Hand-over after the customer visit: a four-axis SCARA arm for small assembly cells.

The customer sells bench automation from a catalogue to small electronics and appliance shops. They place housings, press in clips and drive screws, and have nobody to tune a robot. Expect 400 arms a year.

What they need:
- 6 kg payload at 500 mm reach. Work lies over 240° round the base at full reach, and as near as 240 mm to the shoulder axis.
- At least 180 mm of lift, with the tool end reaching down to the table top.
- With 6 kg: shoulder 280°/s, elbow 400°/s, lift 600 mm/s, tool rotation 1,500°/s, each reached within 0.25 s.
- 300 N of downward push for clips, anywhere in reach.
- Repeatability ±0.03 mm.
- Two people lift it onto the bench: 30 kg at most. On the table it may take 320 x 250 mm with its sockets, and stand 800 mm high with its cabling.

What it must fit:
- Their tables: four M12 bolts on a 200 mm square, with 6 mm dowels midway along two opposite sides.
- Their tools: a 20 mm h7 shank, with a clear 10 mm way through it for vacuum.
- Their control cabinet, on single-phase 220 V, which holds the servo drivers and supplies 24 V and 5 V.
- Ten signal wires and three 6 mm air lines must reach the outer arm.

Behaviour:
- After a power cut the load stays up and no homing is needed. An operator can free the tool by hand.
- Hard stops should survive a full-speed overrun with 6 kg.
- Indoor use. No grease on the work, no fingers in the drives, no plug that fits the wrong socket.

Money: 4,000 euros works cost an arm without the cabinet, and 50,000 euros for all tooling.

**Design reasoning**

**What the load asks of each axis**

I split the reach into a 200 mm inner link and a 300 mm outer arm. With the elbow at 135° the tool comes in to 212 mm, inside the 240 mm asked.

At full stretch the payload adds 6 x 0.5² = 1.5 kg m² about the shoulder. I estimate 1.6 for the arm and 0.6 for the motor's rotor seen through the gearing, so 3.7 in all. Reaching 280°/s in 0.25 s takes 19.5 rad/s² x 3.7 = 72 N m. The elbow sees about 1.1 kg m², and 28 rad/s² asks 31 N m.

Pushing with 300 N at 500 mm tilts the shoulder by 150 N m, less some 70 N m from the weight of arm and load. That tilt, more than the weight, loads the bearings.

**Shoulder and elbow**

Repeatability settles the gearing. One arc minute of play is 0.15 mm at 500 mm, so ordinary planetary gearheads are out. Direct-drive motors have no play, but at these torques they are heavy and would use up the cost aim. I take hat-type strain wave units, 50:1, whose own crossed roller bearings carry the arm. A separate bearing pair would add height and machined seats.

The shoulder's size 25 unit gives 98 N m peak against 72, and the elbow's size 20 gives 56 against 31. A 750 W and a 400 W motor drive them. The reducers are the limit, so the cabinet's drivers must be set to those torques. At 315°/s the shoulder motor turns at 2,625 rpm. At 460°/s the elbow's turns at 3,833 rpm, above its rated 3,000 but below its 5,000 limit. An Oldham coupling in each unit lets the wave generator centre itself by 0.3 mm.

The elbow motor stands on the elbow axis, on the outer arm. A belt from the base would save 1.2 kg x 0.2² = 0.05 kg m² at the shoulder, too little to pay for its stretch.

**One shaft that lifts and turns**

A slide with a rotary motor at its lower end would carry that motor and its cables up and down. A 20 mm ball screw-spline leaves both motors at rest in the arm, and its 14 mm bore takes the vacuum line. The stroke is 200 mm, from 189 mm above the table to 11 mm below its top.

With 20 mm lead, 300 N needs 300 x 0.02 / 2π = 0.95 N m, and the 400 W lift motor is rated 1.27. It drives the screw nut 1:1. At 700 mm/s the nut turns at 2,100 rpm. Reaching 600 mm/s in 0.25 s takes 2.4 m/s²; for load and shaft that is 6.7 x (9.81 + 2.4) = 82 N of the 1,000 N peak, before the drive's own inertia.

The roll needs torque more than power. A 200 W motor of 0.64 N m works through 28:70 and 18:70 teeth, together 9.7:1, for about 6 N m. The peak of 12 N m pulls 12 / 0.0334 = 360 N in the second belt, so that one is 20 mm wide while the others are 9. The round-tooth grooves are filled without play. At 12 N m, 1,500°/s in 0.25 s allows about 0.11 kg m² for tool, load and drive together.

Load and shaft back-drive the screw with 0.21 N m. A spring brake of 1 N m hangs under the lift motor's pulley. The roll motor has a brake too, because an unbraked spline would let the shaft spiral down through the held screw nut. A button on the cover asks the cabinet to free both.

**Castings, and one mould**

The tooling budget decides the housings. Die-casting tools for base, link and outer-arm chassis would exceed it, and 400 sets a year would not earn them back. All three are sand-cast in A356 and milled at the seats. A welded steel base would need little tooling, but at the same thickness its top and foot would weigh nearly three times as much. Walls are 8 mm in base and link and 8 to 12 in the chassis, with rounded inner corners.

The link is 40 mm thick and ribbed underneath. At the elbow buffers' seats I estimate a section modulus of 18 cm³. There 300 N x 0.4 m gives about 7 MPa, and the lift's peak of 1,000 N about 22, while A356 yields at some 80 even as cast, so stiffness matters and strength does not.

The one mould goes to the ABS cover. Folded sheet would need no mould, but would have to be welded round the half-round ends. Moulding also brings a sleeve round the shaft that keeps fingers and flung grease from the belts. Brass sleeves carry its screws, so the plastic is not squeezed. Panels and motor plates are laser-cut, and metal rings and nut pulleys turned from bar. Lip seals and O-rings close both reducers.

**Ends of travel**

A brass post under each moving link meets polyurethane. The shoulder touches at 135.5°, and the elbow at about 140°. At half speed the shoulder brings ½ x 3.7 x 2.75² = 14 J and the elbow 9 J. At an allowance of 1.3 J a cm³, that asks for about 11 and 7 cm³. Each shoulder pad has 11 and each elbow buffer nearly 11. That leaves the shoulder's nothing for the motor's push or a heavier arm, so even half speed isn't shown there. Full speed means four times the energy, and there is no room for so much polyurethane in a flat arm. Hydraulic shock absorbers must take its place, for 4 x 14 = 56 J at the shoulder and 4 x 9 = 36 J at the elbow, plus the motors' push over their stroke; their room and cost have to be worked out. I also ask the cabinet to slow each axis near its ends. On the shaft, rubber rings meet clamped collars 3 mm past each end of the stroke.

**Getting the lines across two joints**

The motor shafts fill both reducers, so nothing passes through the axes. A 42 mm conduit arches from the rear of the base to the elbow axis, where elbow motion only twists it, and its cuffs swivel. It carries motor and encoder cables, ten user wires, earth and three air tubes. With both joints far round to one side the arm would reach the conduit, so the controller holds the sum of the two angles within ±195°.

Power enters by a rectangular socket and signals by a round one. Inside, the number of ways alone would not keep the harness's couplings apart: at one pitch a two-way brake plug, 4 x 8 mm, would enter every wider socket. So at the base the signal plug is 37 x 8 mm, the power plug 35 x 10 and the user plug 26 x 12; in the arm the cover's is 19 x 8 and the brake's 9 x 10. Each is too wide or too high for the other sockets within its reach, even when turned, at the price of a few empty ways. Two lithium cells keep the absolute encoders counting. The board that joins them gives each its own diode, so that one can be changed while the other holds.

**Assembly and service**

The shoulder drive is built on the bench on a round plate and lowered into the base. Stop block and link follow, then the outer arm with its elbow drive, bolted from below. Next come spline nut, roll drive, lift drive and screw. Belts are tensioned by sliding the motor plates and the intermediate bearing housing in slots. The harness goes in as one unit, then the cover over its free end, then the collars and panels. For service the lift brake's hand lever, which isn't in the model yet, is unscrewed and the conduit freed at the base first; the cover then lifts 150 mm to be unplugged, and comes off over the conduit's free end.

**Check against the brief**

The model that follows still lacks the shock absorbers, brake lever, shaft guards and keys in the motors' plugs that I ask for; its release waits for all of them.

- Payload and reach: 500 mm met by geometry; 6 kg in motion to be tested.
- Work area: met, 270° at full reach and 212 mm inside.
- Lift: met, 200 mm, ending 11 mm below the table top.
- Speeds: the motors allow 315°/s, 460°/s, 700 mm/s and 1,800°/s. The 0.25 s is worked out for one axis at a time on estimated inertias, so to be tested.
- 300 N push: the motor suffices. The reducer bearings' permitted moments and the arm's deflection are to be tested. The lift's short peak of 1,000 N would tilt the shoulder by some 430 N m, so while the arm presses, the lift's driver is held to 2.3 A, which gives 300 N.
- Repeatability: to be tested.
- Mass: estimated at 25.5 kg, and nearer 27 when the pieces are added up, without the parts still lacking; to be weighed with them against 30.
- Space: met on the table, 280 x 220 mm with sockets. The height is about 724 mm with the arm straight, but the conduit's crest rises as the shoulder turns, so to be tested.
- Table, shank and vacuum way: met, with 13 mm holes on the 200 mm square, 6 mm dowel holes, a 20 mm shaft to be ordered in h7 and a 14 mm bore. The tool must cover the 4 mm cross hole near the shaft's end, or vacuum leaks there.
- Cabinet, wires and air: met, provided the driver limits are set.
- Power cut: brakes and batteries are there; holding to be tested. The button frees the tool only while the cabinet has power; during a power cut that is missed. The lift brake must get a hand lever, screwed in through cover and chassis wall once the cover is on; its swing, the slots for it and its way past the conduit have to be worked out, and how fast 6 kg then sinks has to be tested.
- Hard stops at full speed: missed. The shoulder's and the elbow's are sized for half speed without the motors' push, the lift's rings for the motor's 1,000 N, and the roll has none; after a full-speed crash, post, buffer and reducer must be inspected. The lift's rings have to be worked out for full speed too; may the roll, whose shaft can turn on endlessly, do without a stop?
- Grease: the reducers are sealed, but the greased shaft hangs open over the work until it has the bellows asked for under fingers; to be tested with that on.
- Fingers: the belts are covered, but the upper collar sinks into the cover's hole, and the lower one closes to 3 mm under its rubber ring. Either could trap a finger, so missed there. A fixed tube, closed on top but for the vacuum line, must house the upper collar; the shaft's top stands at 656 mm, and the tube's height has to be worked out so that the line's loop above it stays under 800. A bellows that turns with the shaft must enclose the lower gap; its folded length has to be worked out against the 20 mm of lift to spare, and its width against the plugs behind the base.
- Plugs: met at the rear panel, and at the harness's couplings by their sizes; missed at the motors, where at least the elbow's and the lift's plugs are alike. Every motor in the outer arm must get plugs with a key of their own, which may raise the motors' price; which keys their maker can supply has to be settled.
- Cost: not costed. Before release, pieces and assembly have to be priced against 4,000 euros, and casting patterns, mould and fixtures against 50,000. Sand castings, a single mould, shared motor plates and stop posts, and reducers that bring their own bearings serve it.

design.py (build123d, millimetres) builds the pieces and their assembly, and ends with product, the parts list, where each made piece names the folder of its shop programs. Its other words: bodies: what moves as one, the first standing still; joins: how the copies of a body hold; joints: a tree, each at 0 in the pose drawn; couples: gears, screws, belts and cables; cables: drawn only; order: each copy with the way it comes from, and how far; show: about six seconds of the product at work; stands: false if it is held, hung or bolted down; mounted: what a wall, door or bench holds; yearly: how many are made in a year; spec: the ratings, loads, sizes and flows of such a product; drives: what moves each axis; tools: tool points with their payload; unit: two parts of one bought reducer or screw. Part 1 of 4:

FILE: design.py
import math

from build123d import *


# Axes. The shoulder axis stands on the origin and the arm points along -x.
INNER_LINK = 200
OUTER_LINK = 300
SWING = 135  # shoulder and elbow, each way
OVERRUN = 0.5  # from there to the shoulder's buffers
STROKE = 200
ROLL = 360  # each way
LINK_Z = 244  # underside of the inner link
ARM_Z = 293  # underside of the outer arm

# Shop sizes
FIT = 0.03  # comes off a spigot that slides into its seat
LEAD_IN = 0.5
CAST_DRAFT = 1
CAST_FILLET = 4
PITCH = {3: 0.5, 4: 0.7, 5: 0.8, 10: 1.5, 12: 1.5}
TAP_DRILL = {3: 2.5, 4: 3.3, 5: 4.2, 10: 8.5, 12: 10.5}
CLEAR = {3: 3.4, 4: 4.5, 5: 5.5, 10: 11}
COUNTERBORE = {3: 6, 4: 8, 5: 10, 10: 17}
COUNTERSINK = {3: 6.8, 5: 11.3}
UNDER_THREAD = 2.5  # a blind hole is drilled so much deeper than it is tapped
O_RING_CORD, GROOVE_W, GROOVE_DEPTH = 1.5, 2.5, 1.15

# Base
BASE_FRONT, BASE_REAR, BASE_H = -87.5, 157.5, 218
BASE_MID = (BASE_FRONT + BASE_REAR) / 2
FOOT_W, FOOT_T, FOOT_FILLET = 220, 18, 3
WAIST_W, TOP_W, TOP_BAND_Z = 171, 178, 173  # the sides lean out up to the band, and are upright above it
BASE_WALL, BASE_FLOOR, BASE_ROOF, BASE_COVE = 8, 12, 22, 10
FOOT_PITCH, FOOT_HOLE, DOWEL_HOLE, SPOT_FACE, SPOT_DEPTH = 200, 13, 6, 21, 1
RELIEF_W, RELIEF_H = 183, 2  # the base stands on two rails
FLUTES, FLUTE_TOP, FLUTE_PITCH, FLUTE_DEPTH = 11, 69, 4.5, 0.8  # 90 degree lines along both sides
FLOOR_EARTHS = [(144, -20), (144, 20)]
LAND_FRONT, LAND_W, LAND_Z, LAND_R = 114, 70, BASE_FLOOR - 2, 9  # milled and left unpainted for the earth terminals
MOTOR_WAY = 118  # cored opening for the shoulder motor
PANEL_Z, PANEL_W, PANEL_R = (2, 216), (164, 171), 6  # bottom and top
FRONT_PANEL_T, REAR_PANEL_T = 3, 3
PANEL_SCREWS = [(y, z) for y in (-76, 76) for z in (11, 208)]
PANEL_THREAD = 9
CONDUIT_X, CONDUIT_D = 132, 42
LID_FRONT, LID_W, LID_T, LID_R, LID_PLAY = 84, 140, 5, 9, 0.3  # the conduit plate and its recess
LID_Z = BASE_H - LID_PLAY - LID_T
LID_SCREWS = [(x, y) for x in (92, 146) for y in (-61, 61)]
NOTCH_FRONT, NOTCH_W = 102, 100  # harness opening under the conduit plate

# Rear panel, places as (y, z)
POWER_AT, POWER_SIZE, POWER_FLANGE = (26, 60), (73, 43, 29), (93, 4)  # rectangular housing, size 10 B, so that no signal plug fits it
POWER_CUT, POWER_PITCH = (60, 35), (83, 32)  # its panel cut-out and its four M4
SIGNAL_AT, BASE_USER_AT, BASE_EARTH_AT = (-46, 60), (28, 108), (62, 114)
SHELF_T, SHELF_W, SHELF_Z, SHELF_FRONT, SHELF_FOOT = 2, 124, 36, 76, 16  # the plug bracket behind the panel
SHELF_SCREWS = [(y, 23) for y in (-50, 0, 50)]
AIR_PITCH = 21
BASE_AIR_AT = [(-33 + k * AIR_PITCH, 108) for k in (-1, 0, 1)]
BOARD_AT, BOARD_L, BOARD_W, BOARD_T, BOARD_LIFT = (-46, 160), 56, 50, 1.6, 10
BOARD_HOLES = [(x, y) for x in (-24, 24) for y in (-21, 21)]
HOLDER_AT, HOLDER_SCREWS, CELL_PITCH = (48, 158), (-15, 15), 23
CELL_D, CELL_L, HOLDER_FLOOR = 14.5, 50.5, 2

COUPLINGS = {"Power": (16, 4.2), "Signal": (24, 3), "User": (10, 5.08), "Cover": (12, 3), "Brake": (4, 4.2)}  # ways and pitch, chosen so that no plug enters another socket within its reach, even when turned
COUPLING_L, COUPLING_FOOT, COUPLING_FOOT_T, PLUG_L, PLUG_IN = 22, 10, 2, 14, 9
SHELF_COUPLINGS = {"Power": (82, 34), "Signal": (82, -42), "User": (82, -4)}  # the middles of their mouths

# AC servo motors: flange square and thickness, pilot, bolt circle and screw, shaft, key, thread in the shaft's end
FRAME_80 = dict(square=80, corners=104, flange=8, pilot=70, circle=90, screw=5, shaft=19, shaft_l=35, key=6, key_top=12, end=5)
FRAME_60 = dict(square=60, corners=79, flange=7, pilot=50, circle=70, screw=4, shaft=14, shaft_l=30, key=5, key_top=9, end=4)
MOTOR_750, MOTOR_400, MOTOR_200 = (FRAME_80, 108), (FRAME_60, 92), (FRAME_60, 104)  # frame and length; the 200 W motor has a holding brake
PILOT_H, ENCODER_L, PLUG_SIZE, PLUG_OFF = 3, 22, (12, 14, 18), 10

# Hat-type strain wave units. z runs from the circular spline's face to the flexspline's flange.
RATIO = 50
SIZE_25 = dict(frame=FRAME_80, spline=85, teeth=64, spline_circle=77, ring=110, ring_z=13.5, height=34, ring_circle=102, bolts=12, screw=4,
               hub=35, hub_end=31.5, hub_l=30, hub_circle=27, seal=52, clamp=126, clamp_h=9.5, spline_o_ring=66, link_o_ring=90, diaphragm=86, cap=118, cap_circle=82, dish=68)
SIZE_20 = dict(frame=FRAME_60, spline=70, teeth=51.5, spline_circle=62, ring=90, ring_z=10, height=28.5, ring_circle=84, bolts=12, screw=3,
               hub=28, hub_end=25, hub_l=26, hub_circle=21, seal=40, clamp=90, clamp_h=6, spline_o_ring=53, link_o_ring=74, diaphragm=71, cap=96, cap_circle=62, dish=50)
SPLINE_SCREWS = 16
WEB_Z, WEB_T = 11, 4  # the web of the coupling's hub, on the end of the motor shaft
CAM_Z, SLIDER_Z, TONGUE_W, TONGUE_H, FLOAT = (1.5, 9), (9, 12), 6, 1.5, 0.3  # an Oldham coupling lets the wave generator centre itself by so much
HUB_THREAD, KEY_ROOM, SEAL_W, CLAMP_GAP = 8, 0.3, 7, 3
HUB_CONE = 20  # degrees; each hub enters its seal by a cone that ends under the lip's size, to DIN 3760
DIAPHRAGM_ROOM = 1  # the link is recessed inside each flexspline's bolted rim, so that the diaphragm is free to flex

# Shoulder
SUPPORT_D, SUPPORT_PLAY, SUPPORT_T, SUPPORT_CIRCLE, SUPPORT_SCREWS, SUPPORT_START = 152, 0.15, 12, 138, 8, 22.5
SUPPORT_Z = BASE_H - SUPPORT_T
ADAPTER_D, ADAPTER_PLAY, ADAPTER_H, ADAPTER_SUNK, ADAPTER_CIRCLE, ADAPTER_BORE = 108, 0.1, 18, 3, 98, 48
ADAPTER_Z = BASE_H - ADAPTER_SUNK
ADAPTER_SEAT = 9  # under the heads of the spline screws
PORTS, PORT_Z, PORT_THREAD = 4, 10, 8  # plugged grease ports
SHOULDER_Z = ADAPTER_Z + ADAPTER_H - ADAPTER_SUNK  # face of the circular spline
BLOCK_H, BLOCK_IN, BLOCK_WING, BLOCK_LOBE, BLOCK_WRAP = 12, 55, 80, 104, 80  # radii, then the half angle; the lobe reaches past the post's middle
STOP_PAD_SEAT, STOP_PAD_HOLLOW, STOP_PAD_PLAY, STOP_PAD_R = 15, 4, 0.5, 1  # from that angle on, each end of the lobe is a polyurethane buffer, hollowed to cradle the post and free to bulge beside the wing
STOP_KEY_X, STOP_KEY_D, STOP_KEY_SUNK, STOP_KEY_R = 92, 9, 3, 2  # its round key in the block
BLOCK_SCREWS = (-45, 0, 45)
BLOCK_PIN_D, BLOCK_PIN_CIRCLE, BLOCK_PIN_ANGLE = 8, 136, 56  # two dowels take the blow from the block into the support plate
POST_D, POST_H, SHOULDER_POST, ELBOW_POST = 24, 21, 96, 118
POST_SCREW, POST_SEAT, POST_SPIGOT, POST_SPIGOT_H, POST_SOCKET_H = 10, 11, 18, 6, 6.5  # the spigot takes the shear of a blow, and the class 12.9 screw its moment

# Inner link
LINK_H, SHOULDER_R, ELBOW_R, LINK_EDGE = 40, 67, 62, 3
LINK_SLOPE = math.degrees(math.asin((SHOULDER_R - ELBOW_R) / INNER_LINK))
LINK_WALL, LINK_ROOF, LINK_RIB, POST_BOSS, POST_THREAD = 8, 10, 8, 32, 27
ELBOW_BUFFER_X, ELBOW_BUFFER_W, ELBOW_BUFFER_T, ELBOW_BUFFER_H = 98, 42, 18, 16  # a polyurethane buffer lies flush in each flank, so far from the elbow, where the post strikes
DOVETAIL, DOVETAIL_R, DOVETAIL_RUN_OUT, BOND_LINE = 10, 5.5, 8, 0.1  # its seat narrows toward the flank by so many degrees a side
CAP_T, CAP_PLAY, CAP_THREAD, DISH_DEPTH = 3, 0.4, 7, 5
ACCESS, ACCESS_L, ACCESS_HEAD = 12, 12, (17, 4.5)  # plugs over the motors' shaft screws, which also let grease in
ZERO_SCREW_X, ZERO_THREAD = 55 - INNER_LINK, 10  # its head marks the elbow's zero
ELBOW_SUNK = 3  # the circular spline's pilot in the chassis
ELBOW_Z = ARM_Z + ELBOW_SUNK
SHOULDER_FLOOR = SHOULDER_Z + SIZE_25["height"] - LINK_Z
ELBOW_FLOOR = ELBOW_Z - SIZE_20["height"] - LINK_Z
SHOULDER_BOLT_SEAT, ELBOW_BOLT_SEAT = 26, 17.5

# Outer arm: x from the elbow axis, z from its underside
COVER_WALL, COVER_DRAFT = 3, 0.6
BAND_R, BAND_H, BAND_STEP, COVER_R, COVER_H, COVER_EDGE = 52, 41, 2, 50, 222, 7
ROOF_X, ROOF_R = -70, 800  # where the roof begins to fall, and its radius
BOSS_D, BOSS_TOP, BOSS_HOLE, BOSS_EDGE = 58, 213, 43.5, 1.5
SLEEVE_Z = (128, 195)  # the boss runs on inside down to the screw nut, and keeps fingers and flung grease from the belts
COVER_SCREW_X, COVER_SCREW_Z, COVER_THREAD = [-OUTER_LINK / 2 + k * 130 for k in (-1, 0, 1)], 27, 7
CUFF_HOLE, AIR_X, AIR_SLOT = 52, -37, (21, 65)
BUTTON_X, BUTTON_D, BUTTON_HOLE = -66, 12, 12.2
ROOF_SCREWS, ROOF_BOSS = [(-14, -28), (-14, 28)], 9  # the cover's roof braces the harness bracket
LIMITER_D, LIMITER_HOLE = 5, 4.95  # every screw through the cover is tightened on a knurled brass sleeve, and not on the plastic
SIDE_LIMITER_L, ROOF_LIMITER_L, SOCKET_LIMITER_L = 4, 7, 3.2  # those in the sides stand 1 proud inside, and bridge the play round the chassis
USER_Z, USER_SIZE, USER_END, USER_PITCH, USER_WAY = 173, (22, 39), 73, 25, 12
USER_X, USER_PLAY, USER_WALL_Z = 47, 0.3, 150  # the user socket sits on a flat in the cover's back; the wall is flat inside from that height up

# Chassis
CHASSIS_R, WALL_R, ROOM_R = 47.75, 46, 35.5  # the band leaves the cover 0.85 a side at least, for a shrinkage that is 0.4% off
FLOOR_T, RIM_Z, PAD_Z, TOWER_Z = 8, 37, 50, 105
WALL_Z = RIM_Z + CHASSIS_R - WALL_R
TOWER_REAR, CHEEK_FRONT, CHEEK_REAR = -262, -207, -124
RIM_Y, RIM_THREAD = 41, 10  # line of the screws on top of the walls
NUT_BOSS, NUT_BOSS_H, ARM_POST_BOSS, ARM_POST_BOSS_H = 62, 14, 22, 25
ELBOW_MOTOR_Z = ELBOW_SUNK - WEB_Z + FRAME_60["shaft_l"]
ELBOW_POCKET, ELBOW_BORE, ELBOW_SEAL_Z, ELBOW_SCREW_SEAT = 82, 36, 9, 15
BELT_WAY, NOSE_WAY_Z, IDLER_WAY_Z = 73, 20, 10  # the cast walls are milled clear of the belts round the two large pulleys

# Ball screw-spline, 20 mm, and its rotary nuts
SHAFT_D, SHAFT_BORE, SHAFT_L, SHAFT_Z, LEAD = 20, 14, 467, 189, 20
COLLAR_D, COLLAR_H, COLLAR_Z, COLLAR_SLIT, COLLAR_SCREW, COLLAR_SEAT = 41, 12, 50, 1.5, (15, 5), 4.5
COLLAR_TURNS = 45, 240  # where the slits of the lower and the upper collar point
TOP_GROOVE, TOP_GROOVE_W, TOP_END, COLLAR_RECESS = 19, 1.3, 2.8, 29  # DIN 471 20 x 1.2 at the shaft's top end; it lies in the upper collar's recess and takes its load
BUFFER_D, BUFFER_BORE, LOWER_BUFFER_T, UPPER_BUFFER_T = 34, 22, 2, 6  # a rubber ring on each nut, 3 beyond each end of the stroke
SPLINE_NUT = dict(flange=60, flange_z=(-10, 0), body=44, body_z=(-10, 20), circle=52, screw=3, barrel=36, barrel_z=(-37, 23.5), pulley_circle=30)
SCREW_NUT = dict(flange=64, flange_z=(0, 6), body=48, body_z=(-12, 13), circle=56, screw=4, barrel=39.5, barrel_z=(-16, 29), pulley_circle=31)
NUT_SCREWS, NUT_HEAD_SUNK, NUT_PILOT, NUT_PILOT_H, NUT_PULLEY_H, NUT_PULLEY_BORE = 6, 3.5, 24, 2, 24, 21
BALL_GAP = 0.45  # between the rings of each nut's own ball bearing
NUT_PLATE_R, NUT_PLATE_T = 45, 8
NUT_PLATE_SCREWS = [(x, side * y) for x, y in ((30, RIM_Y), (-29, 29)) for side in (-1, 1)]
PIN_D, PIN_L, PIN_DEPTH, PIN_FIT = 3, 10, 6, 0.02  # two dowels put the screw nut on the spline nut's axis: tight in the chassis, free in the plate

# Belt drives, round-tooth 3GT: teeth of the front pulley, the rear pulley and the belt, and the belt's width
BELT_PITCH, BELT_LAND, BELT_BACK = 3, 0.38, 0.8
TOOTH_H, TOOTH_TIP_R, TOOTH_FLANK_R, TOOTH_ROOT_R = 1.14, 0.85, 1.52, 0.25  # the 3GT tooth, which fills the pulleys' grooves without play
LIFT_BELT, ROLL_BELT, MOTOR_BELT = (48, 48, 144, 9), (70, 18, 94, 20), (70, 28, 144, 9)
OVER_TEETH = 0.2  # the chamfers of a pulley's ends run out so far over its outside
PULLEY_HUB, PULLEY_MID, PULLEY_FACE, PULLEY_FLANGE, PULLEY_SET_Z = 7, 25, 11, 1.5, 12.5  # motor pulleys, from the motor's face
PLATE_L, PLATE_W, PLATE_T, PLATE_R, PLATE_SCREW_X, SLOT_PLAY = 66, 91, 5, 3, 22, 2.5
BAR_X, BAR_W, BAR_H = -201, 10, 8  # tension bar
IDLER_BORE, PINION_BORE, IDLER_PRESS, IDLER_Z, IDLER_PULLEY_H, PINION_H = 9, 10, 0.03, 11, 11.5, 21.5  # both are pressed on knurled seats
GUIDE_D, GUIDE_T, GUIDE_HUB = 22, 2, 15.5  # the roll belt runs between two smooth flanges: one on the pinion shaft above, one on the idler pulley below
BEARING_BORE, BEARING_OD, BEARING_W, JOURNAL = 12, 24, 6, 12.01  # 6901 with C3 clearance, on k5
FIXED_SEAT, FLOATING_SEAT, BEARING_FLOAT = 23.99, 24.01, 0.2  # the upper bearing is fixed in M7; the lower one slides in H7, clear of its shoulder
SPACER_BORE = 12.1  # a spacer backs the inner rings, so that no pressing force goes through the balls
HOUSING_L, HOUSING_FOOT, HOUSING_D, HOUSING_H, HOUSING_BORE, HOUSING_SCREW_X = 38, 7, 34, 22, 21, 10
CLIP_GROOVE, CLIP_GROOVE_W, CLIP_END, CLIP_PLAY = 11.5, 1.1, 3, 0.2  # DIN 471 12 x 1
LEG_Y, LEG_GAP, LEG_H, LEG_SCREW_X, LEG_SCREW_SEAT = 30, 52, 35, 15, -0.5  # the brake plate stands on two legs astride the belt
LEG_PIN_DEPTH = 5.5  # two dowels put it on the motor's axis: tight in the motor plate, free in the legs
LEG_RELIEF_D, LEG_RELIEF_DEPTH = 6, 1.5  # the legs clear the tips of the motor's screws
BRAKE_D, BRAKE_L, BRAKE_CIRCLE, BRAKE_BORE, BRAKE_HUB_L, BRAKE_END, BRAKE_TURN = 56, 30, 48, 8, 10, 2, -45
BRAKE_PLATE_L, BRAKE_PLATE_W, BRAKE_PLATE_BORE, BRAKE_PILOT = 60, 70, 16, 55  # a bored recess takes the brake's end plate, which puts the brake within 0.1 of its shaft
STUB_FLANGE, STUB_FLANGE_T, STUB_CIRCLE, STUB_PILOT_H, STUB_NECK = 32, 4, 23, 1.5, 11
STUB_GROOVE, STUB_GROOVE_W, STUB_END = 7.6, 0.9, 2.5  # DIN 471 8 x 0.8 holds the brake's hub against the neck
STUB_KEY, STUB_KEY_L, STUB_KEY_DEPTH, STUB_KEY_Z = 2, 8, 1.2, 20  # DIN 6885 A 2 x 2 x 8

# Harness bracket
BRACKET_T, BRACKET_BEND = 3, 3
UPRIGHT_X, DECK_Z = -52, 215  # outer faces
EAR_END, EAR_IN, EAR_OUT, EAR_SCREW_X = -23, 33, 45.5, (-39, -29)
DECK_W, DECK_END_W, DECK_TAPER, UPRIGHT_TAPER = 66, 28, (10, 28), (135, 190)
WINDOW_Z, WINDOW_W, WINDOW_R, ARM_EARTH_AT = (75, 192), 44, 8, (-35, 62)
UPRIGHT_COUPLINGS = {"Cover": (34, 100), "Brake": (-34, 100)}  # the middles of their mouths, which look down
CUFF_THREAD, CUFF_NECK, CUFF_BORE, CUFF_SOCKET_Z, CUFF_H, CUFF_FLATS = 40, 14, 33, 18, 38, 46
INSERT_L, INSERT_SQUEEZE = 12, 1.6
HARNESS = {"roll power": 6, "elbow power": 6, "lift encoder": 5, "air 3": 6, "air 2": 6, "air 1": 6, "user": 5, "lift power": 6, "elbow encoder": 5,
           "roll encoder": 5, "button": 3, "earth": 3, "brake": 3}  # the lines in the conduit, and their diameters
AIR_THREAD, AIR_BACK, SOCKET_THREAD, SOCKET_BACK, THREAD_PLAY = 14, 20, 32, 12, 0.5


def pitch_radius(teeth):
    return teeth * BELT_PITCH / (2 * math.pi)


def belt_span(belt):
    """The distance between the pulleys at which the belt is taut."""
    r1, r2, span = pitch_radius(belt[0]), pitch_radius(belt[1]), 100
    for _ in range(20):
        a = math.asin((r1 - r2) / span)
        span = (BELT_PITCH * belt[2] - r1 * (math.pi + 2 * a) - r2 * (math.pi - 2 * a)) / (2 * math.cos(a))
    return span


LIFT_MOTOR_X = -OUTER_LINK + belt_span(LIFT_BELT)
IDLER_X = -OUTER_LINK + belt_span(ROLL_BELT)
ROLL_MOTOR_X = IDLER_X + belt_span(MOTOR_BELT)
PINION_Z = IDLER_Z + IDLER_PULLEY_H + GUIDE_T
GUIDE_Z = PINION_Z + PINION_H
CLIP_Z = PAD_Z + HOUSING_H + CLIP_PLAY
PULLEY_END = PULLEY_MID + PULLEY_FACE / 2 + PULLEY_FLANGE
STUB_HUB_Z = LEG_H + 2 * PLATE_T + BRAKE_END - PULLEY_END
STUB_CLIP_Z = STUB_HUB_Z + BRAKE_HUB_L + CLIP_PLAY / 2
BELT_WAYS = [(-OUTER_LINK, NOSE_WAY_Z), (IDLER_X, IDLER_WAY_Z)]
PINS = [(0, -RIM_Y), (0, RIM_Y)]
LEG_PINS = [(0, -LEG_Y), (0, LEG_Y)]
LEG_SCREWS = [(x, y) for x in (-LEG_SCREW_X, LEG_SCREW_X) for y in (-LEG_Y, LEG_Y)]
PLATE_SCREWS = [(x, y) for x in (-PLATE_SCREW_X, PLATE_SCREW_X) for y in (-RIM_Y, RIM_Y)]
HOUSING_SCREWS = [(x, y) for x in (-HOUSING_SCREW_X, HOUSING_SCREW_X) for y in (-RIM_Y, RIM_Y)]
EAR_SCREWS = [(x, y) for x in EAR_SCREW_X for y in (-RIM_Y, RIM_Y)]
BAR_SCREWS = [(0, -RIM_Y), (0, RIM_Y)]
ARM_AIR_AT = [(AIR_X, k * AIR_PITCH) for k in (-1, 0, 1)]
FOOT_HOLES = [(BASE_MID + i * FOOT_PITCH / 2, j * FOOT_PITCH / 2) for i in (-1, 1) for j in (-1, 1)]
DOWEL_HOLES = [(BASE_MID, j * FOOT_PITCH / 2) for j in (-1, 1)]
FLUTE_Z = [FLUTE_TOP - k * FLUTE_PITCH for k in range(FLUTES)]
UP = (Align.CENTER, Align.CENTER, Align.MIN)


def polar(r, angle, x=0):
    return x + r * math.cos(math.radians(angle)), r * math.sin(math.radians(angle))


def circle_of(d, count, start=0, x=0):
    return [polar(d / 2, start + k * 360 / count, x) for k in range(count)]


def shifted(points, dx, dy=0):
    return [(x + dx, y + dy) for x, y in points]


def lean(height, degrees=CAST_DRAFT):
    return height * math.tan(math.radians(degrees))


def base_side(z):
    """Half the base's width at that height."""
    return min(WAIST_W + (TOP_W - WAIST_W) * (z - FOOT_T) / (TOP_BAND_Z - FOOT_T), TOP_W) / 2


def groove_radius(o_ring):
    return (o_ring + O_RING_CORD) / 2


BLOCK_HOLES = [polar(SUPPORT_CIRCLE / 2, a) for a in BLOCK_SCREWS]
BLOCK_PINS = [polar(BLOCK_PIN_CIRCLE / 2, side * BLOCK_PIN_ANGLE) for side in (-1, 1)]
SUPPORT_HOLES = circle_of(SUPPORT_CIRCLE, SUPPORT_SCREWS, SUPPORT_START)
LANES = dict(zip(HARNESS, circle_of(24, 9) + circle_of(9, 4, 45)))  # each line's place in the cuffs
ADAPTER_HOLES = circle_of(ADAPTER_CIRCLE, SUPPORT_SCREWS, SUPPORT_START)
RIM_HOLES = {  # M4 threads on top of the chassis' walls, by their height
    RIM_Z: EAR_SCREWS + shifted(PLATE_SCREWS, ROLL_MOTOR_X),
    PAD_Z: shifted(HOUSING_SCREWS, IDLER_X),
    TOWER_Z: shifted(PLATE_SCREWS, LIFT_MOTOR_X) + shifted(BAR_SCREWS, BAR_X) + shifted(NUT_PLATE_SCREWS, -OUTER_LINK)}


def motor_holes(frame):
    return circle_of(frame["circle"], 4, 45)


def spline_holes(size):
    return circle_of(size["spline_circle"], SPLINE_SCREWS, 180 / SPLINE_SCREWS)


def ring_holes(size, x=0):
    return circle_of(size["ring_circle"], size["bolts"], 0, x)


def hub_holes(size):
    return circle_of(size["hub_circle"], 4, 45)


def cap_holes(size, x=0):
    return circle_of(size["cap_circle"], 3, 0, x)


def nut_holes(nut, x=0):
    return circle_of(nut["circle"], NUT_SCREWS, 30, x)


def nut_pulley_holes(nut):
    return circle_of(nut["pulley_circle"], 4, 45)


def coupling_size(name):
    """Its width and height, and the width of its foot."""
    ways, pitch = COUPLINGS[name]
    return ways / 2 * pitch + 4, 2 * pitch + 5, max(ways / 2 * pitch + 4, 15)


def coupling_holes(name):
    """The two screws in its foot; its mouth is on the origin and looks along -x."""
    return [(COUPLING_L + COUPLING_FOOT / 2, side * (coupling_size(name)[2] / 2 - 3.5)) for side in (-1, 1)]


SHELF_THREADS = [hole for name, at in SHELF_COUPLINGS.items() for hole in shifted(coupling_holes(name), *at)]
UPRIGHT_THREADS = [(y + across, z + along) for name, (y, z) in UPRIGHT_COUPLINGS.items() for along, across in coupling_holes(name)]


# Features. Each works on the piece that is being built.

def round_bar(d, z0, z1, at=((0, 0),), plane=Plane.XY, mode=Mode.ADD):
    with Locations(*[plane.location * Pos(x, y, min(z0, z1)) for x, y in at]):
        Cylinder(d / 2, abs(z1 - z0), align=UP, mode=mode)


def holes(d, z0, z1, at=((0, 0),), plane=Plane.XY):
    round_bar(d, z0, z1, at, plane, Mode.SUBTRACT)


def blind_threads(m, z, depth, at, plane=Plane.XY):
    """Tapped holes from the face at z; a negative depth goes down."""
    holes(m, z, z + depth, at, plane)
    holes(TAP_DRILL[m], z, z + depth + math.copysign(UNDER_THREAD, depth), at, plane)


def counterbores(m, head_face, seat, far_face, at, plane=Plane.XY):
    holes(COUNTERBORE[m], head_face, seat, at, plane)
    holes(CLEAR[m], seat, far_face, at, plane)


def countersinks(m, z, at):
    with Locations(*[(x, y, z) for x, y in at]):
        CounterSinkHole(CLEAR[m] / 2, COUNTERSINK[m] / 2, counter_sink_angle=90)


def section(points):
    """A half section, as (radius, z), to revolve."""
    with BuildSketch(Plane.XZ) as sketch:
        with BuildLine():
            Polyline(*points, close=True)
        make_face()
    return sketch.sketch


def seat(d, mouth, floor, x=0):
    """A round seat with a lead-in at its mouth."""
    way = math.copysign(LEAD_IN, floor - mouth)
    with Locations((x, 0, 0)):
        add(Solid.revolve(section([(0, mouth), (d / 2 + LEAD_IN, mouth), (d / 2, mouth + way), (d / 2, floor), (0, floor)]).face(), 360, Axis.Z), mode=Mode.SUBTRACT)


def o_ring_groove(o_ring, face, way, x=0):
    r0, r1, floor = groove_radius(o_ring) - GROOVE_W / 2, groove_radius(o_ring) + GROOVE_W / 2, face + way * GROOVE_DEPTH
    with Locations((x, 0, 0)):
        add(Solid.revolve(section([(r0, face), (r1, face), (r1, floor), (r0, floor)]).face(), 360, Axis.Z), mode=Mode.SUBTRACT)


def steps(*bands, way=1):
    """The outline of a turned face as (radius, z), rising in z, from bands (diameter, z0, z1). Every edge that stands out is chamfered; way is -1 for a bore.
    A band that begins with a cone adds the cone's height and length."""
    points = []
    for k, (d, z0, z1, *cone) in enumerate(bands):
        r, (rise, run) = d / 2, cone or (LEAD_IN, LEAD_IN)
        low = k == 0 or way * (d - bands[k - 1][0]) > 3 * LEAD_IN
        high = k == len(bands) - 1 or way * (d - bands[k + 1][0]) > 3 * LEAD_IN
        points += [(r - way * rise, z0), (r, z0 + run)] if low else [(r, z0)]
        points += [(r, z1 - LEAD_IN), (r - way * LEAD_IN, z1)] if high else [(r, z1)]
    return points


def turned(outside, inside=None):
    """The half section between an outside and a bore, each given as bands."""
    bore = steps(*inside, way=-1) if inside else [(0, outside[0][1]), (0, outside[-1][2])]
    return section(steps(*outside) + bore[::-1])


def stadium(r, z):
    """The outer arm's plan: half rounds about the elbow and the shaft."""
    with BuildSketch(Plane.XY.offset(z)) as sketch:
        with Locations((-OUTER_LINK / 2, 0)):
            SlotCenterToCenter(OUTER_LINK, 2 * r)
    return sketch.sketch


# Base

def base_section():
    half = [(FOOT_W / 2, 0), (FOOT_W / 2, FOOT_T), (WAIST_W / 2, FOOT_T), (TOP_W / 2, TOP_BAND_Z), (TOP_W / 2, BASE_H)]
    with BuildSketch(Plane.YZ.offset(BASE_FRONT)) as outline:
        Polygon(*half, *[(-y, z) for y, z in half[::-1]], align=None)
        fillet(outline.vertices().sort_by_distance((0, FOOT_T, 0))[:2], FOOT_FILLET)
    return outline.sketch


def base_room():
    """The section of the hollow, which runs from the front to the rear."""
    half = [(base_side(z) - BASE_WALL, z) for z in (BASE_FLOOR, BASE_H - BASE_ROOF)]
    with BuildSketch(Plane.YZ.offset(BASE_FRONT)) as room:
        Polygon(*half, *[(-y, z) for y, z in half[::-1]], align=None)
        fillet(room.vertices(), BASE_COVE)
    return room.sketch


def rear_opening(front, width, z, r=LID_R, rear=BASE_REAR):
    """A plan with round front corners that runs out at the rear."""
    with BuildSketch(Plane.XY.offset(z)) as opening:
        with Locations((front, 0)):
            Rectangle(rear - front, width, align=(Align.MIN, Align.CENTER))
        fillet(opening.vertices().group_by(Axis.X)[0], r)
    return opening.sketch


def earth_land():
    with BuildSketch(Plane.YZ.offset(LAND_FRONT)) as land:
        with Locations((0, LAND_Z + 1.5 * LAND_R)):
            RectangleRounded(LAND_W, 3 * LAND_R, LAND_R)
    return land.sketch


def make_base():
    length = BASE_REAR - BASE_FRONT
    with BuildPart() as base:
        extrude(base_section(), amount=length, dir=(1, 0, 0))
        with BuildSketch(Plane.YZ.offset(BASE_FRONT)):
            with Locations(*[(side * base_side(z), z) for z in FLUTE_Z for side in (-1, 1)]):
                RegularPolygon(FLUTE_DEPTH, 4)
        extrude(amount=length, mode=Mode.SUBTRACT)
        extrude(base_room(), amount=length, dir=(1, 0, 0), mode=Mode.SUBTRACT)
        extrude(earth_land(), amount=BASE_REAR - LAND_FRONT, mode=Mode.SUBTRACT)
        with Locations((BASE_MID, 0, 0)):
            Box(length, RELIEF_W, RELIEF_H, align=UP, mode=Mode.SUBTRACT)
        seat(SUPPORT_D, BASE_H, SUPPORT_Z)
        holes(MOTOR_WAY, BASE_H - BASE_ROOF, BASE_H)
        holes(5, BASE_H - BASE_ROOF, SUPPORT_Z, SUPPORT_HOLES)
        extrude(rear_opening(LID_FRONT, LID_W, BASE_H), amount=LID_Z - BASE_H, mode=Mode.SUBTRACT)
        extrude(rear_opening(NOTCH_FRONT, NOTCH_W, BASE_H), amount=-BASE_ROOF, mode=Mode.SUBTRACT)
        holes(5, BASE_H - BASE_ROOF, BASE_H, LID_SCREWS)
        holes(FOOT_HOLE, 0, FOOT_T, FOOT_HOLES)
        holes(SPOT_FACE, FOOT_T - SPOT_DEPTH, FOOT_T, FOOT_HOLES)
        holes(DOWEL_HOLE, 0, FOOT_T, DOWEL_HOLES)
        holes(4, 0, BASE_FLOOR, FLOOR_EARTHS)
        blind_threads(3, BASE_FRONT, PANEL_THREAD, PANEL_SCREWS, Plane.YZ)
        blind_threads(3, BASE_REAR, -PANEL_THREAD, PANEL_SCREWS, Plane.YZ)
    return base.part


def panel_outline():
    half = [(w / 2, z) for w, z in zip(PANEL_W, PANEL_Z)]
    with BuildSketch() as outline:
        Polygon(*half, *[(-y, z) for y, z in half[::-1]], align=None)
        fillet(outline.vertices(), PANEL_R)
    return outline.sketch


def make_front_panel():  # its countersinks are left bare, so that the screws earth it
    with BuildPart() as panel:
        extrude(panel_outline(), amount=FRONT_PANEL_T)
        countersinks(3, FRONT_PANEL_T, PANEL_SCREWS)
    return panel.part


def user_holes(y, z):
    return [(y, z - USER_PITCH / 2), (y, z + USER_PITCH / 2)]


BOARD_POSTS = shifted(BOARD_HOLES, *BOARD_AT)
HOLDER_HOLES = [(HOLDER_AT[0], HOLDER_AT[1] + z) for z in HOLDER_SCREWS]
REAR_CUTS = [(CLEAR[3], PANEL_SCREWS), (SOCKET_THREAD + THREAD_PLAY, [SIGNAL_AT]), (AIR_THREAD + THREAD_PLAY, BASE_AIR_AT), (USER_WAY, [BASE_USER_AT]), (CLEAR[4], [BASE_EARTH_AT])]
POWER_HOLES = [(i * POWER_PITCH[0] / 2, j * POWER_PITCH[1] / 2) for i in (-1, 1) for j in (-1, 1)]
REAR_THREADS = [(3, HOLDER_HOLES + SHELF_SCREWS + user_holes(*BASE_USER_AT)), (4, shifted(POWER_HOLES, *POWER_AT))]


def rear_panel_outline():
    with BuildSketch() as outline:
        add(panel_outline())
        with Locations(POWER_AT):
            RectangleRounded(*POWER_CUT, 2, mode=Mode.SUBTRACT)
    return outline.sketch


def make_rear_panel():  # both faces are left bare round the earth screw
    with BuildPart() as panel:
        extrude(rear_panel_outline(), amount=REAR_PANEL_T)
        for d, at in REAR_CUTS + REAR_THREADS:
            holes(d, 0, REAR_PANEL_T, at)
        countersinks(3, REAR_PANEL_T, BOARD_POSTS)
    return panel.part


def make_plug_bracket():
    t = SHELF_T
    with BuildPart() as bracket:
        with BuildSketch(Plane.XZ) as side:
            inner, outer = (BASE_REAR - t, SHELF_Z - t), (BASE_REAR, SHELF_Z)
            Polygon((BASE_REAR, SHELF_FOOT), outer, (SHELF_FRONT, SHELF_Z), (SHELF_FRONT, SHELF_Z - t), inner, (BASE_REAR - t, SHELF_FOOT), align=None)
            for (x, z), r in ((inner, t), (outer, 2 * t)):
                fillet(side.vertices().sort_by_distance((x, z, 0))[0], r)
        extrude(amount=SHELF_W / 2, both=True)
        holes(CLEAR[3], BASE_REAR - t, BASE_REAR, SHELF_SCREWS, Plane.YZ)
        holes(3, SHELF_Z - t, SHELF_Z, SHELF_THREADS)
    return bracket.part


def conduit_plate_outline():
    return rear_opening(LID_FRONT + LID_PLAY, LID_W - 2 * LID_PLAY, 0, rear=BASE_REAR - LID_PLAY)


def make_conduit_plate():  # its countersinks are left bare, so that the screws earth it
    with BuildPart() as plate:
        extrude(conduit_plate_outline(), amount=LID_T)
        holes(CUFF_THREAD + THREAD_PLAY, 0, LID_T, [(CONDUIT_X, 0)])
        countersinks(5, LID_T, LID_SCREWS)
    return plate.part


def make_battery_board():
    with BuildPart() as board:
        Box(BOARD_L, BOARD_W, BOARD_T, align=UP)
        holes(3.2, 0, BOARD_T, BOARD_HOLES)
    return board.part


# Shoulder and elbow

SUPPORT_TURNED = [(SUPPORT_D - SUPPORT_PLAY, 0, SUPPORT_T)], [(FRAME_80["pilot"], 0, SUPPORT_T - ADAPTER_SUNK), (ADAPTER_D, SUPPORT_T - ADAPTER_SUNK, SUPPORT_T)]
SUPPORT_SEAT, SUPPORT_UNDER_SEAT = 6.5, 4.5
ADAPTER_TURNED = [(ADAPTER_D - ADAPTER_PLAY, 0, ADAPTER_H)], [(SIZE_25["seal"], 0, SEAL_W), (ADAPTER_BORE, SEAL_W, ADAPTER_H - ADAPTER_SUNK), (SIZE_25["spline"], ADAPTER_H - ADAPTER_SUNK, ADAPTER_H)]
POST_TURNED = [(POST_SPIGOT - FIT, -POST_SPIGOT_H, 0), (POST_D, 0, POST_H)], [(CLEAR[POST_SCREW], -POST_SPIGOT_H, POST_SEAT), (COUNTERBORE[POST_SCREW], POST_SEAT, POST_H)]


def make_support_plate():
    with BuildPart() as plate:
        revolve(turned(*SUPPORT_TURNED), Axis.Z)
        counterbores(5, SUPPORT_T, SUPPORT_SEAT, 0, SUPPORT_HOLES)
        counterbores(4, 0, SUPPORT_UNDER_SEAT, SUPPORT_T, ADAPTER_HOLES)
        holes(5, 0, SUPPORT_T, motor_holes(FRAME_80) + BLOCK_HOLES)
        holes(BLOCK_PIN_D - PIN_FIT, 0, SUPPORT_T, BLOCK_PINS)
    return plate.part


def make_adapter_ring():
    with BuildPart() as ring:
        revolve(turned(*ADAPTER_TURNED), Axis.Z)
        counterbores(4, 0, ADAPTER_SEAT, ADAPTER_H, spline_holes(SIZE_25))
        holes(4, 0, ADAPTER_H, ADAPTER_HOLES)
        o_ring_groove(SIZE_25["spline_o_ring"], ADAPTER_H - ADAPTER_SUNK, -1)
        for k in range(PORTS):
            radial = Plane.YZ.rotated((0, 0, k * 360 / PORTS))
            holes(5, ADAPTER_D / 2 - PORT_THREAD, ADAPTER_D / 2, [(0, PORT_Z)], radial)
            holes(TAP_DRILL[5], 0, ADAPTER_D / 2, [(0, PORT_Z)], radial)
    return ring.part


def clamp_turned(size):
    return [(size["clamp"], 0, size["clamp_h"])], [(size["spline"] + CLAMP_GAP, 0, size["clamp_h"])]


def clamp_ring(size):
    with BuildPart() as ring:
        revolve(turned(*clamp_turned(size)), Axis.Z)
        holes(size["screw"], 0, size["clamp_h"], ring_holes(size))
    return ring.part


def make_shoulder_ring():
    return clamp_ring(SIZE_25)


def make_elbow_ring():
    return clamp_ring(SIZE_20)


def hub_turned(size):
    rise = (size["hub"] - size["hub_end"]) / 2
    return [(size["hub"] - FIT, -size["hub_l"], 0, rise, rise / lean(1, HUB_CONE))], [(size["frame"]["shaft"], -size["hub_l"], 0)]


def generator_hub(size):
    frame = size["frame"]
    with BuildPart() as hub:
        revolve(turned(*hub_turned(size)), Axis.Z)
        Box(frame["key_top"] + KEY_ROOM, frame["key"], size["hub_l"], align=(Align.MIN, Align.CENTER, Align.MAX), mode=Mode.SUBTRACT)
        blind_threads(size["screw"], 0, -HUB_THREAD, hub_holes(size))
    return hub.part


def make_shoulder_hub():  # hardened and ground where the seal runs and on its cone
    return generator_hub(SIZE_25)


def make_elbow_hub():  # hardened and ground where the seal runs and on its cone
    return generator_hub(SIZE_20)


def stop_face(side):
    """The frame of a pad's seat on the lobe: x runs outward along it, and y across it."""
    return Rot(0, 0, side * STOP_PAD_SEAT)


def stop_pad_place(side):
    """The two pads are alike; one lies upside down."""
    return stop_face(side) * Rot(0 if side > 0 else 180, 0, 0)


def stop_pad_outline():
    post = Rot(0, 0, 180 - SWING - OVERRUN - STOP_PAD_SEAT) * Pos(SHOULDER_POST, 0, 0)
    with BuildSketch() as outline:
        Circle(BLOCK_LOBE)
        Circle(BLOCK_WING + STOP_PAD_PLAY, mode=Mode.SUBTRACT)
        Rectangle(BLOCK_LOBE, BLOCK_LOBE, align=Align.MIN, mode=Mode.INTERSECT)
        with Locations(post * Pos(0, STOP_PAD_HOLLOW - POST_D / 2, 0)):
            Rectangle(2 * BLOCK_LOBE, BLOCK_LOBE, align=(Align.CENTER, Align.MIN), mode=Mode.SUBTRACT)
        with Locations(post):
            Circle(POST_D / 2, mode=Mode.SUBTRACT)
        heel, *corners = outline.vertices().sort_by_distance((BLOCK_WING, 0, 0))
        fillet(corners, STOP_PAD_R)
        fillet(outline.vertices().sort_by_distance(heel)[0], STOP_KEY_R)
        with Locations((STOP_KEY_X, -STOP_KEY_SUNK)):
            Circle(STOP_KEY_D / 2)
        fillet(outline.vertices().sort_by_distance((STOP_KEY_X, 0, 0))[:2], STOP_KEY_R)
    return outline.sketch


def stop_block_outline():
    with BuildSketch() as outline:
        Circle(BLOCK_LOBE)
        for side in (-1, 1):
            with Locations(stop_face(side)):
                Rectangle(4 * BLOCK_LOBE, 2 * BLOCK_LOBE, align=(Align.CENTER, Align.MIN if side > 0 else Align.MAX), mode=Mode.SUBTRACT)
        Circle(BLOCK_WING)
        Circle(BLOCK_IN, mode=Mode.SUBTRACT)
        Polygon((0, 0), *[polar(2 * BLOCK_LOBE, a) for a in (-BLOCK_WRAP, 0, BLOCK_WRAP)], align=None, mode=Mode.INTERSECT)
        fillet([outline.vertices().sort_by_distance((stop_face(side) * Pos(BLOCK_WING, 0, 0)).position)[0] for side in (-1, 1)], 2)
        for side in (-1, 1):
            add(stop_pad_place(side) * stop_pad_outline(), mode=Mode.SUBTRACT)
    return outline.sketch


def make_stop_pad():  # 65 Shore D, as white as the block; bonded at its seat and key only
    with BuildPart() as pad:
        extrude(stop_pad_outline(), amount=BLOCK_H / 2, both=True)
    return pad.part


def make_stop_block():
    with BuildPart() as block:
        extrude(stop_block_outline(), amount=BLOCK_H, dir=(0, 0, 1))
        countersinks(5, BLOCK_H, BLOCK_HOLES)
        holes(BLOCK_PIN_D + PIN_FIT, 0, BLOCK_H, BLOCK_PINS)
    return block.part


def make_stop_post():
    with BuildPart() as post:
        revolve(turned(*POST_TURNED), Axis.Z)
    return post.part


# Inner link

def link_plan(inset, z):
    with BuildSketch(Plane.XY.offset(z)) as plan:
        with BuildLine():
            rear = CenterArc((0, 0), SHOULDER_R - inset, -90 - LINK_SLOPE, 180 + 2 * LINK_SLOPE)
            front = CenterArc((-INNER_LINK, 0), ELBOW_R - inset, 90 + LINK_SLOPE, 180 - 2 * LINK_SLOPE)
            Line(rear @ 1, front @ 0)
            Line(front @ 1, rear @ 0)
        make_face()
    return plan.sketch

def flank_frame(side):
    """The frame of an elbow buffer on the link's plan: x runs along the flank, and y out of it."""
    face = ELBOW_R - lean(LINK_H - ELBOW_BUFFER_H / 2)
    return Pos(-INNER_LINK, 0, 0) * Rot(0, 0, side * LINK_SLOPE) * Pos(ELBOW_BUFFER_X, side * face, 0) * Rot(0, 0, 0 if side > 0 else 180)


def dovetail(run_out=0):
    """The plan of an elbow buffer's seat, which runs so far out of the flank."""
    with BuildSketch() as outline:
        with Locations((0, -ELBOW_BUFFER_T)):
            Trapezoid(ELBOW_BUFFER_W, ELBOW_BUFFER_T + run_out, 90 - DOVETAIL, align=(Align.CENTER, Align.MIN))
        fillet(outline.vertices().group_by(Axis.Y)[0], DOVETAIL_R)
    return outline.sketch


def link_pocket(inset, z, side):
    """The two hollows under the link on one side of its middle rib; a cross rib between them braces the post's boss and the boss behind the elbow buffer."""
    with BuildSketch(Plane.XY.offset(z)) as pocket:
        add(link_plan(LINK_WALL + inset, 0))
        Circle(SIZE_25["ring"] / 2 + LINK_WALL + inset, mode=Mode.SUBTRACT)
        with Locations((-INNER_LINK, 0)):
            Circle(SIZE_20["cap"] / 2 + LINK_WALL + inset, mode=Mode.SUBTRACT)
        with Locations((-SHOULDER_POST, 0)):
            Circle(POST_BOSS / 2 + inset, mode=Mode.SUBTRACT)
            Rectangle(LINK_RIB + 2 * inset, 2 * SHOULDER_R, mode=Mode.SUBTRACT)
        with Locations(flank_frame(side)):
            Rectangle(ELBOW_BUFFER_W + 2 * (LINK_WALL + inset), ELBOW_BUFFER_T + LINK_WALL + inset, align=(Align.CENTER, Align.MAX), mode=Mode.SUBTRACT)
        with Locations((-INNER_LINK / 2, side * (LINK_RIB / 2 + inset + SHOULDER_R / 2))):
            Rectangle(INNER_LINK, SHOULDER_R, mode=Mode.INTERSECT)
        fillet(pocket.vertices(), CAST_FILLET + 1.5 - inset)
    return pocket.sketch


def link_casting(under=0):
    """The link as cast; it reaches so far under its finished underside."""
    depth = LINK_H - LINK_ROOF
    with BuildPart() as link:
        loft([link_plan(-lean(under), -under), link_plan(lean(LINK_H), LINK_H)], ruled=True)
        fillet(link.edges().group_by(Axis.Z)[-1], LINK_EDGE)
        for side in (-1, 1):
            extrude(link_pocket(-lean(under, 2), -under, side), amount=depth + under, taper=2, mode=Mode.SUBTRACT)
        fillet([e for e in link.edges() if abs(e.center().Z - depth) < 0.01], 3)
    return link.part


def make_inner_link():
    with BuildPart() as link:
        add(link_casting())
        for size, x, mouth, floor, far, bolt_seat in ((SIZE_25, 0, 0, SHOULDER_FLOOR, LINK_H, SHOULDER_BOLT_SEAT), (SIZE_20, -INNER_LINK, LINK_H, ELBOW_FLOOR, 0, ELBOW_BOLT_SEAT)):
            way = 1 if far > mouth else -1
            cap_floor = far - way * CAP_T
            seat(size["ring"], mouth, floor, x)
            holes(size["diaphragm"], floor, floor + way * DIAPHRAGM_ROOM, [(x, 0)])
            o_ring_groove(size["link_o_ring"], floor, way, x)
            holes(size["cap"] + CAP_PLAY, far, cap_floor, [(x, 0)])
            holes(size["dish"], cap_floor, cap_floor - way * DISH_DEPTH, [(x, 0)])
            holes(ACCESS, cap_floor, floor, [(x, 0)])
            counterbores(size["screw"], cap_floor, bolt_seat, floor, ring_holes(size, x))
            blind_threads(3, cap_floor, -way * CAP_THREAD, cap_holes(size, x))
        seat(POST_SPIGOT, 0, POST_SOCKET_H, -SHOULDER_POST)
        blind_threads(POST_SCREW, 0, POST_THREAD, [(-SHOULDER_POST, 0)])
        blind_threads(4, LINK_H, -ZERO_THREAD, [(ZERO_SCREW_X, 0)])
        with BuildSketch(Plane.XY.offset(LINK_H)):
            with Locations(flank_frame(-1), flank_frame(1)):
                add(dovetail(DOVETAIL_RUN_OUT))
        extrude(amount=-ELBOW_BUFFER_H, mode=Mode.SUBTRACT)
    return link.part


def elbow_buffer_outline():
    with BuildSketch() as outline:
        add(dovetail(BOND_LINE))
        offset(amount=-BOND_LINE)
    return outline.sketch


def make_elbow_buffer():  # 95 Shore A, as white as the link; the dovetail holds it, and polyurethane glue on primed faces keeps it down
    with BuildPart() as buffer:
        extrude(elbow_buffer_outline(), amount=ELBOW_BUFFER_H)
        fillet(buffer.edges().group_by(Axis.Z)[-1].sort_by(Axis.Y)[-1], LINK_EDGE)
        chamfer(buffer.edges().group_by(Axis.Z)[0].sort_by(Axis.Y)[:-1], LEAD_IN)
    return buffer.part


def link_cap(size):
    with BuildPart() as cap:
        round_bar(size["cap"], 0, CAP_T)
        countersinks(3, CAP_T, cap_holes(size))
    return cap.part


def make_shoulder_cap():
    return link_cap(SIZE_25)


def make_elbow_cap():
    return link_cap(SIZE_20)


# Outer arm

def chassis_casting(stock=0):
    """The tub with its nose tower, cheeks and thick ends; stock is added where it is milled."""
    top, pad, rim = TOWER_Z + stock, PAD_Z + stock, RIM_Z + stock
    with BuildPart() as room:
        extrude(stadium(ROOM_R, FLOOR_T), amount=top - FLOOR_T, taper=-CAST_DRAFT)
        with BuildSketch(Plane.XZ):  # the floor is thick round the spline nut and under the elbow motor
            for x, way, z in ((NUT_BOSS / 2 - OUTER_LINK, -1, NUT_BOSS_H), (-ELBOW_POCKET / 2, 1, ELBOW_MOTOR_Z + stock)):
                Polygon(*[(x, FLOOR_T), (x + way * 2 * CHASSIS_R, FLOOR_T), (x + way * 2 * CHASSIS_R, z), (x + way * lean(z - FLOOR_T, 2), z)][::way], align=None)
        extrude(amount=CHASSIS_R, both=True, mode=Mode.SUBTRACT)
        with Locations((-ELBOW_POST, 0, FLOOR_T)):
            Cone(ARM_POST_BOSS / 2, ARM_POST_BOSS / 2 - lean(ARM_POST_BOSS_H - FLOOR_T, 2), ARM_POST_BOSS_H - FLOOR_T, align=UP, mode=Mode.SUBTRACT)
        fillet(room.edges().group_by(Axis.Z)[0], CAST_FILLET)
    with BuildPart() as chassis:
        if stock:
            extrude(stadium(CHASSIS_R + stock + lean(RIM_Z), -stock), amount=RIM_Z, taper=CAST_DRAFT)
        else:
            extrude(stadium(CHASSIS_R, 0), amount=RIM_Z)
        extrude(stadium(CHASSIS_R + stock, RIM_Z - stock), amount=CHASSIS_R - WALL_R + stock, taper=45)
        extrude(stadium(WALL_R, WALL_Z), amount=top - WALL_Z, taper=CAST_DRAFT)
        with BuildSketch(Plane.XZ) as notches:
            for front, rear, low in ((TOWER_REAR, CHEEK_FRONT, pad), (CHEEK_REAR, 2 * CHASSIS_R, rim)):
                Polygon((front + lean(TOWER_Z - low), low), (rear - lean(TOWER_Z - low), low), (rear + lean(stock), top), (front - lean(stock), top), align=None)
        extrude(notches.sketch, amount=CHASSIS_R + 5, both=True, mode=Mode.SUBTRACT)
        add(room.part, mode=Mode.SUBTRACT)
    return chassis.part


def make_chassis():
    with BuildPart() as chassis:
        add(chassis_casting())
        holes(ELBOW_POCKET, ELBOW_MOTOR_Z, RIM_Z)
        seat(FRAME_60["pilot"], ELBOW_MOTOR_Z, ELBOW_SEAL_Z + SEAL_W)
        seat(SIZE_20["seal"], ELBOW_SEAL_Z + SEAL_W, ELBOW_SEAL_Z)
        holes(ELBOW_BORE, 0, ELBOW_SEAL_Z)
        seat(SIZE_20["spline"], 0, ELBOW_SUNK)
        o_ring_groove(SIZE_20["spline_o_ring"], ELBOW_SUNK, 1)
        counterbores(3, ELBOW_MOTOR_Z, ELBOW_SCREW_SEAT, 0, spline_holes(SIZE_20))
        blind_threads(4, ELBOW_MOTOR_Z, -RIM_THREAD - 1, motor_holes(FRAME_60))
        seat(SPLINE_NUT["body"], 0, NUT_BOSS_H, -OUTER_LINK)
        holes(3, 0, NUT_BOSS_H, nut_holes(SPLINE_NUT, -OUTER_LINK))
        holes(PIN_D - PIN_FIT, TOWER_Z - PIN_DEPTH - 1, TOWER_Z, shifted(PINS, -OUTER_LINK))
        holes(PIN_D - 0.2, TOWER_Z - PIN_DEPTH - UNDER_THREAD, TOWER_Z, shifted(PINS, -OUTER_LINK))
        for x, z in BELT_WAYS:
            holes(BELT_WAY, z, TOWER_Z, [(x, 0)])
        seat(POST_SPIGOT, 0, POST_SOCKET_H, -ELBOW_POST)
        holes(POST_SCREW, 0, ARM_POST_BOSS_H, [(-ELBOW_POST, 0)])
        for z, at in RIM_HOLES.items():
            blind_threads(4, z, -RIM_THREAD, at)
        for side in (-1, 1):
            blind_threads(3, side * CHASSIS_R, -side * COVER_THREAD, [(x, COVER_SCREW_Z) for x in COVER_SCREW_X], Plane.XZ)
    return chassis.part


def cover_body(inset):
    """The cover as a solid; with the wall as inset, the room inside it."""
    shoulder_z = BAND_H + BAND_STEP - inset / 2
    with BuildPart() as body:
        extrude(stadium(COVER_R - inset, shoulder_z), amount=COVER_H - shoulder_z + 1, taper=COVER_DRAFT)
        with BuildSketch(Plane.XZ) as roof:
            with Locations((ROOF_X, COVER_H - ROOF_R)):
                Circle(ROOF_R - inset)
            with Locations((ROOF_X, 0)):
                Rectangle(OUTER_LINK, COVER_H - inset, align=Align.MIN)
        extrude(roof.sketch, amount=BAND_R + 5, both=True, mode=Mode.INTERSECT)
        fillet([e for e in body.edges() if e.bounding_box().min.Z > COVER_H / 2 and e.bounding_box().size.X > 1], COVER_EDGE - inset)
        band_top = BAND_R - inset - lean(shoulder_z - BAND_STEP, COVER_DRAFT)
        extrude(stadium(BAND_R - inset, 0), amount=shoulder_z - BAND_STEP, taper=COVER_DRAFT)
        extrude(stadium(band_top, shoulder_z - BAND_STEP), amount=BAND_STEP, taper=math.degrees(math.atan((band_top - COVER_R + inset) / BAND_STEP)))
        with Locations((-OUTER_LINK, 0, BOSS_TOP - inset)):
            Cone(BOSS_D / 2 - inset + lean(BOSS_TOP / 4, COVER_DRAFT), BOSS_D / 2 - inset, BOSS_TOP / 4, align=(Align.CENTER, Align.CENTER, Align.MAX))
        fillet([e for e in body.edges().filter_by(GeomType.CIRCLE) if abs(e.center().Z - BOSS_TOP + inset) < 0.01], BOSS_EDGE)
    return body.part


def user_wall(z):
    """The flat inner face behind the user socket."""
    return USER_X - COVER_WALL - lean(z - USER_Z, COVER_DRAFT)


def user_outline(x):
    with BuildSketch(Plane.YZ.offset(x)) as outline:
        with Locations((0, USER_Z)):
            RectangleRounded(USER_SIZE[0] + 2 * USER_PLAY, USER_SIZE[1] + 2 * USER_PLAY, 2.5)
    return outline.sketch


def cover_room():
    """The hollow that the mould's core forms."""
    with BuildPart() as room:
        add(cover_body(COVER_WALL))
        with BuildSketch(Plane.XZ):
            Polygon((user_wall(USER_WALL_Z), USER_WALL_Z), (BAND_R, USER_WALL_Z), (BAND_R, COVER_H), (user_wall(COVER_H), COVER_H), align=None)
        extrude(amount=BAND_R, both=True, mode=Mode.SUBTRACT)
    return room.part


def cover_moulding():
    """The cover with the openings that the mould's two halves and its slide form."""
    with BuildPart() as cover:
        add(cover_body(0))
        add(cover_room(), mode=Mode.SUBTRACT)
        bore = [(BOSS_D / 2 - COVER_WALL + lean(BOSS_TOP - COVER_WALL - z, COVER_DRAFT), z) for z in SLEEVE_Z]
        sleeve = section([*bore, (BOSS_D / 2, SLEEVE_Z[1]), (BOSS_D / 2 - lean(SLEEVE_Z[1] - SLEEVE_Z[0], COVER_DRAFT), SLEEVE_Z[0])])
        with Locations((-OUTER_LINK, 0, 0)):
            add(Solid.revolve(sleeve.face(), 360, Axis.Z))
        extrude(user_outline(USER_X), amount=COVER_WALL, mode=Mode.SUBTRACT)
        holes(USER_WAY, USER_X - 2 * COVER_WALL, USER_X, [(0, USER_Z)], Plane.YZ)
        holes(LIMITER_HOLE, USER_X - 2 * COVER_WALL, USER_X, user_holes(0, USER_Z), Plane.YZ)
        holes(BOSS_HOLE, BOSS_TOP - COVER_WALL, BOSS_TOP, [(-OUTER_LINK, 0)])
        with Locations(*[(x, y, DECK_Z) for x, y in ROOF_SCREWS]):
            Cone(ROOF_BOSS / 2, ROOF_BOSS / 2 + lean(COVER_H - COVER_WALL - DECK_Z, 2), COVER_H - COVER_WALL - DECK_Z, align=UP)
        holes(LIMITER_HOLE, DECK_Z, COVER_H, ROOF_SCREWS)
        with BuildSketch(Plane.XY.offset(COVER_H)):
            Circle(CUFF_HOLE / 2)
            with Locations((AIR_X, 0)):
                RectangleRounded(*AIR_SLOT, 6)
            with Locations((AIR_X / 2, 0)):
                Rectangle(-AIR_X, AIR_SLOT[1] / 2)
        extrude(amount=-COVER_WALL, mode=Mode.SUBTRACT)
    return cover.part


def make_cover():
    with BuildPart() as cover:
        add(cover_moulding())
        holes(BUTTON_HOLE, COVER_H - COVER_WALL, COVER_H, [(BUTTON_X, 0)])
        holes(LIMITER_HOLE, -BAND_R, BAND_R, [(x, COVER_SCREW_Z) for x in COVER_SCREW_X], Plane.XZ)
    return cover.part


def nut_plate_outline():
    with BuildSketch() as outline:
        Circle(NUT_PLATE_R)
        Rectangle(2 * NUT_PLATE_R, 2 * NUT_PLATE_R, align=(Align.MIN, Align.CENTER))
        split(bisect_by=Plane.YZ.offset(OUTER_LINK + TOWER_REAR), keep=Keep.BOTTOM)
        fillet(outline.vertices().group_by(Axis.X)[-1], PLATE_R)
    return outline.sketch


def make_nut_plate():
    with BuildPart() as plate:
        extrude(nut_plate_outline(), amount=NUT_PLATE_T)
        seat(SCREW_NUT["body"], NUT_PLATE_T, 0)
        holes(4, 0, NUT_PLATE_T, nut_holes(SCREW_NUT))
        holes(CLEAR[4], 0, NUT_PLATE_T, NUT_PLATE_SCREWS)
        holes(PIN_D + PIN_FIT, 0, NUT_PLATE_T, PINS)
    return plate.part


def slots(at):
    with BuildSketch() as sketch:
        with Locations(*at):
            SlotCenterToCenter(2 * SLOT_PLAY, CLEAR[4])
    return sketch.sketch


def motor_plate_outline():
    with BuildSketch() as outline:
        RectangleRounded(PLATE_L, PLATE_W, PLATE_R)
        add(slots(PLATE_SCREWS), mode=Mode.SUBTRACT)
    return outline.sketch


def make_motor_plate():
    with BuildPart() as plate:
        extrude(motor_plate_outline(), amount=PLATE_T)
        seat(FRAME_60["pilot"], PLATE_T, 0)
        holes(PIN_D - PIN_FIT, 0, PLATE_T, LEG_PINS)
        holes(4, 0, PLATE_T, motor_holes(FRAME_60) + LEG_SCREWS)
    return plate.part


BRAKE_HOLES = circle_of(BRAKE_CIRCLE, 3, BRAKE_TURN + 60)
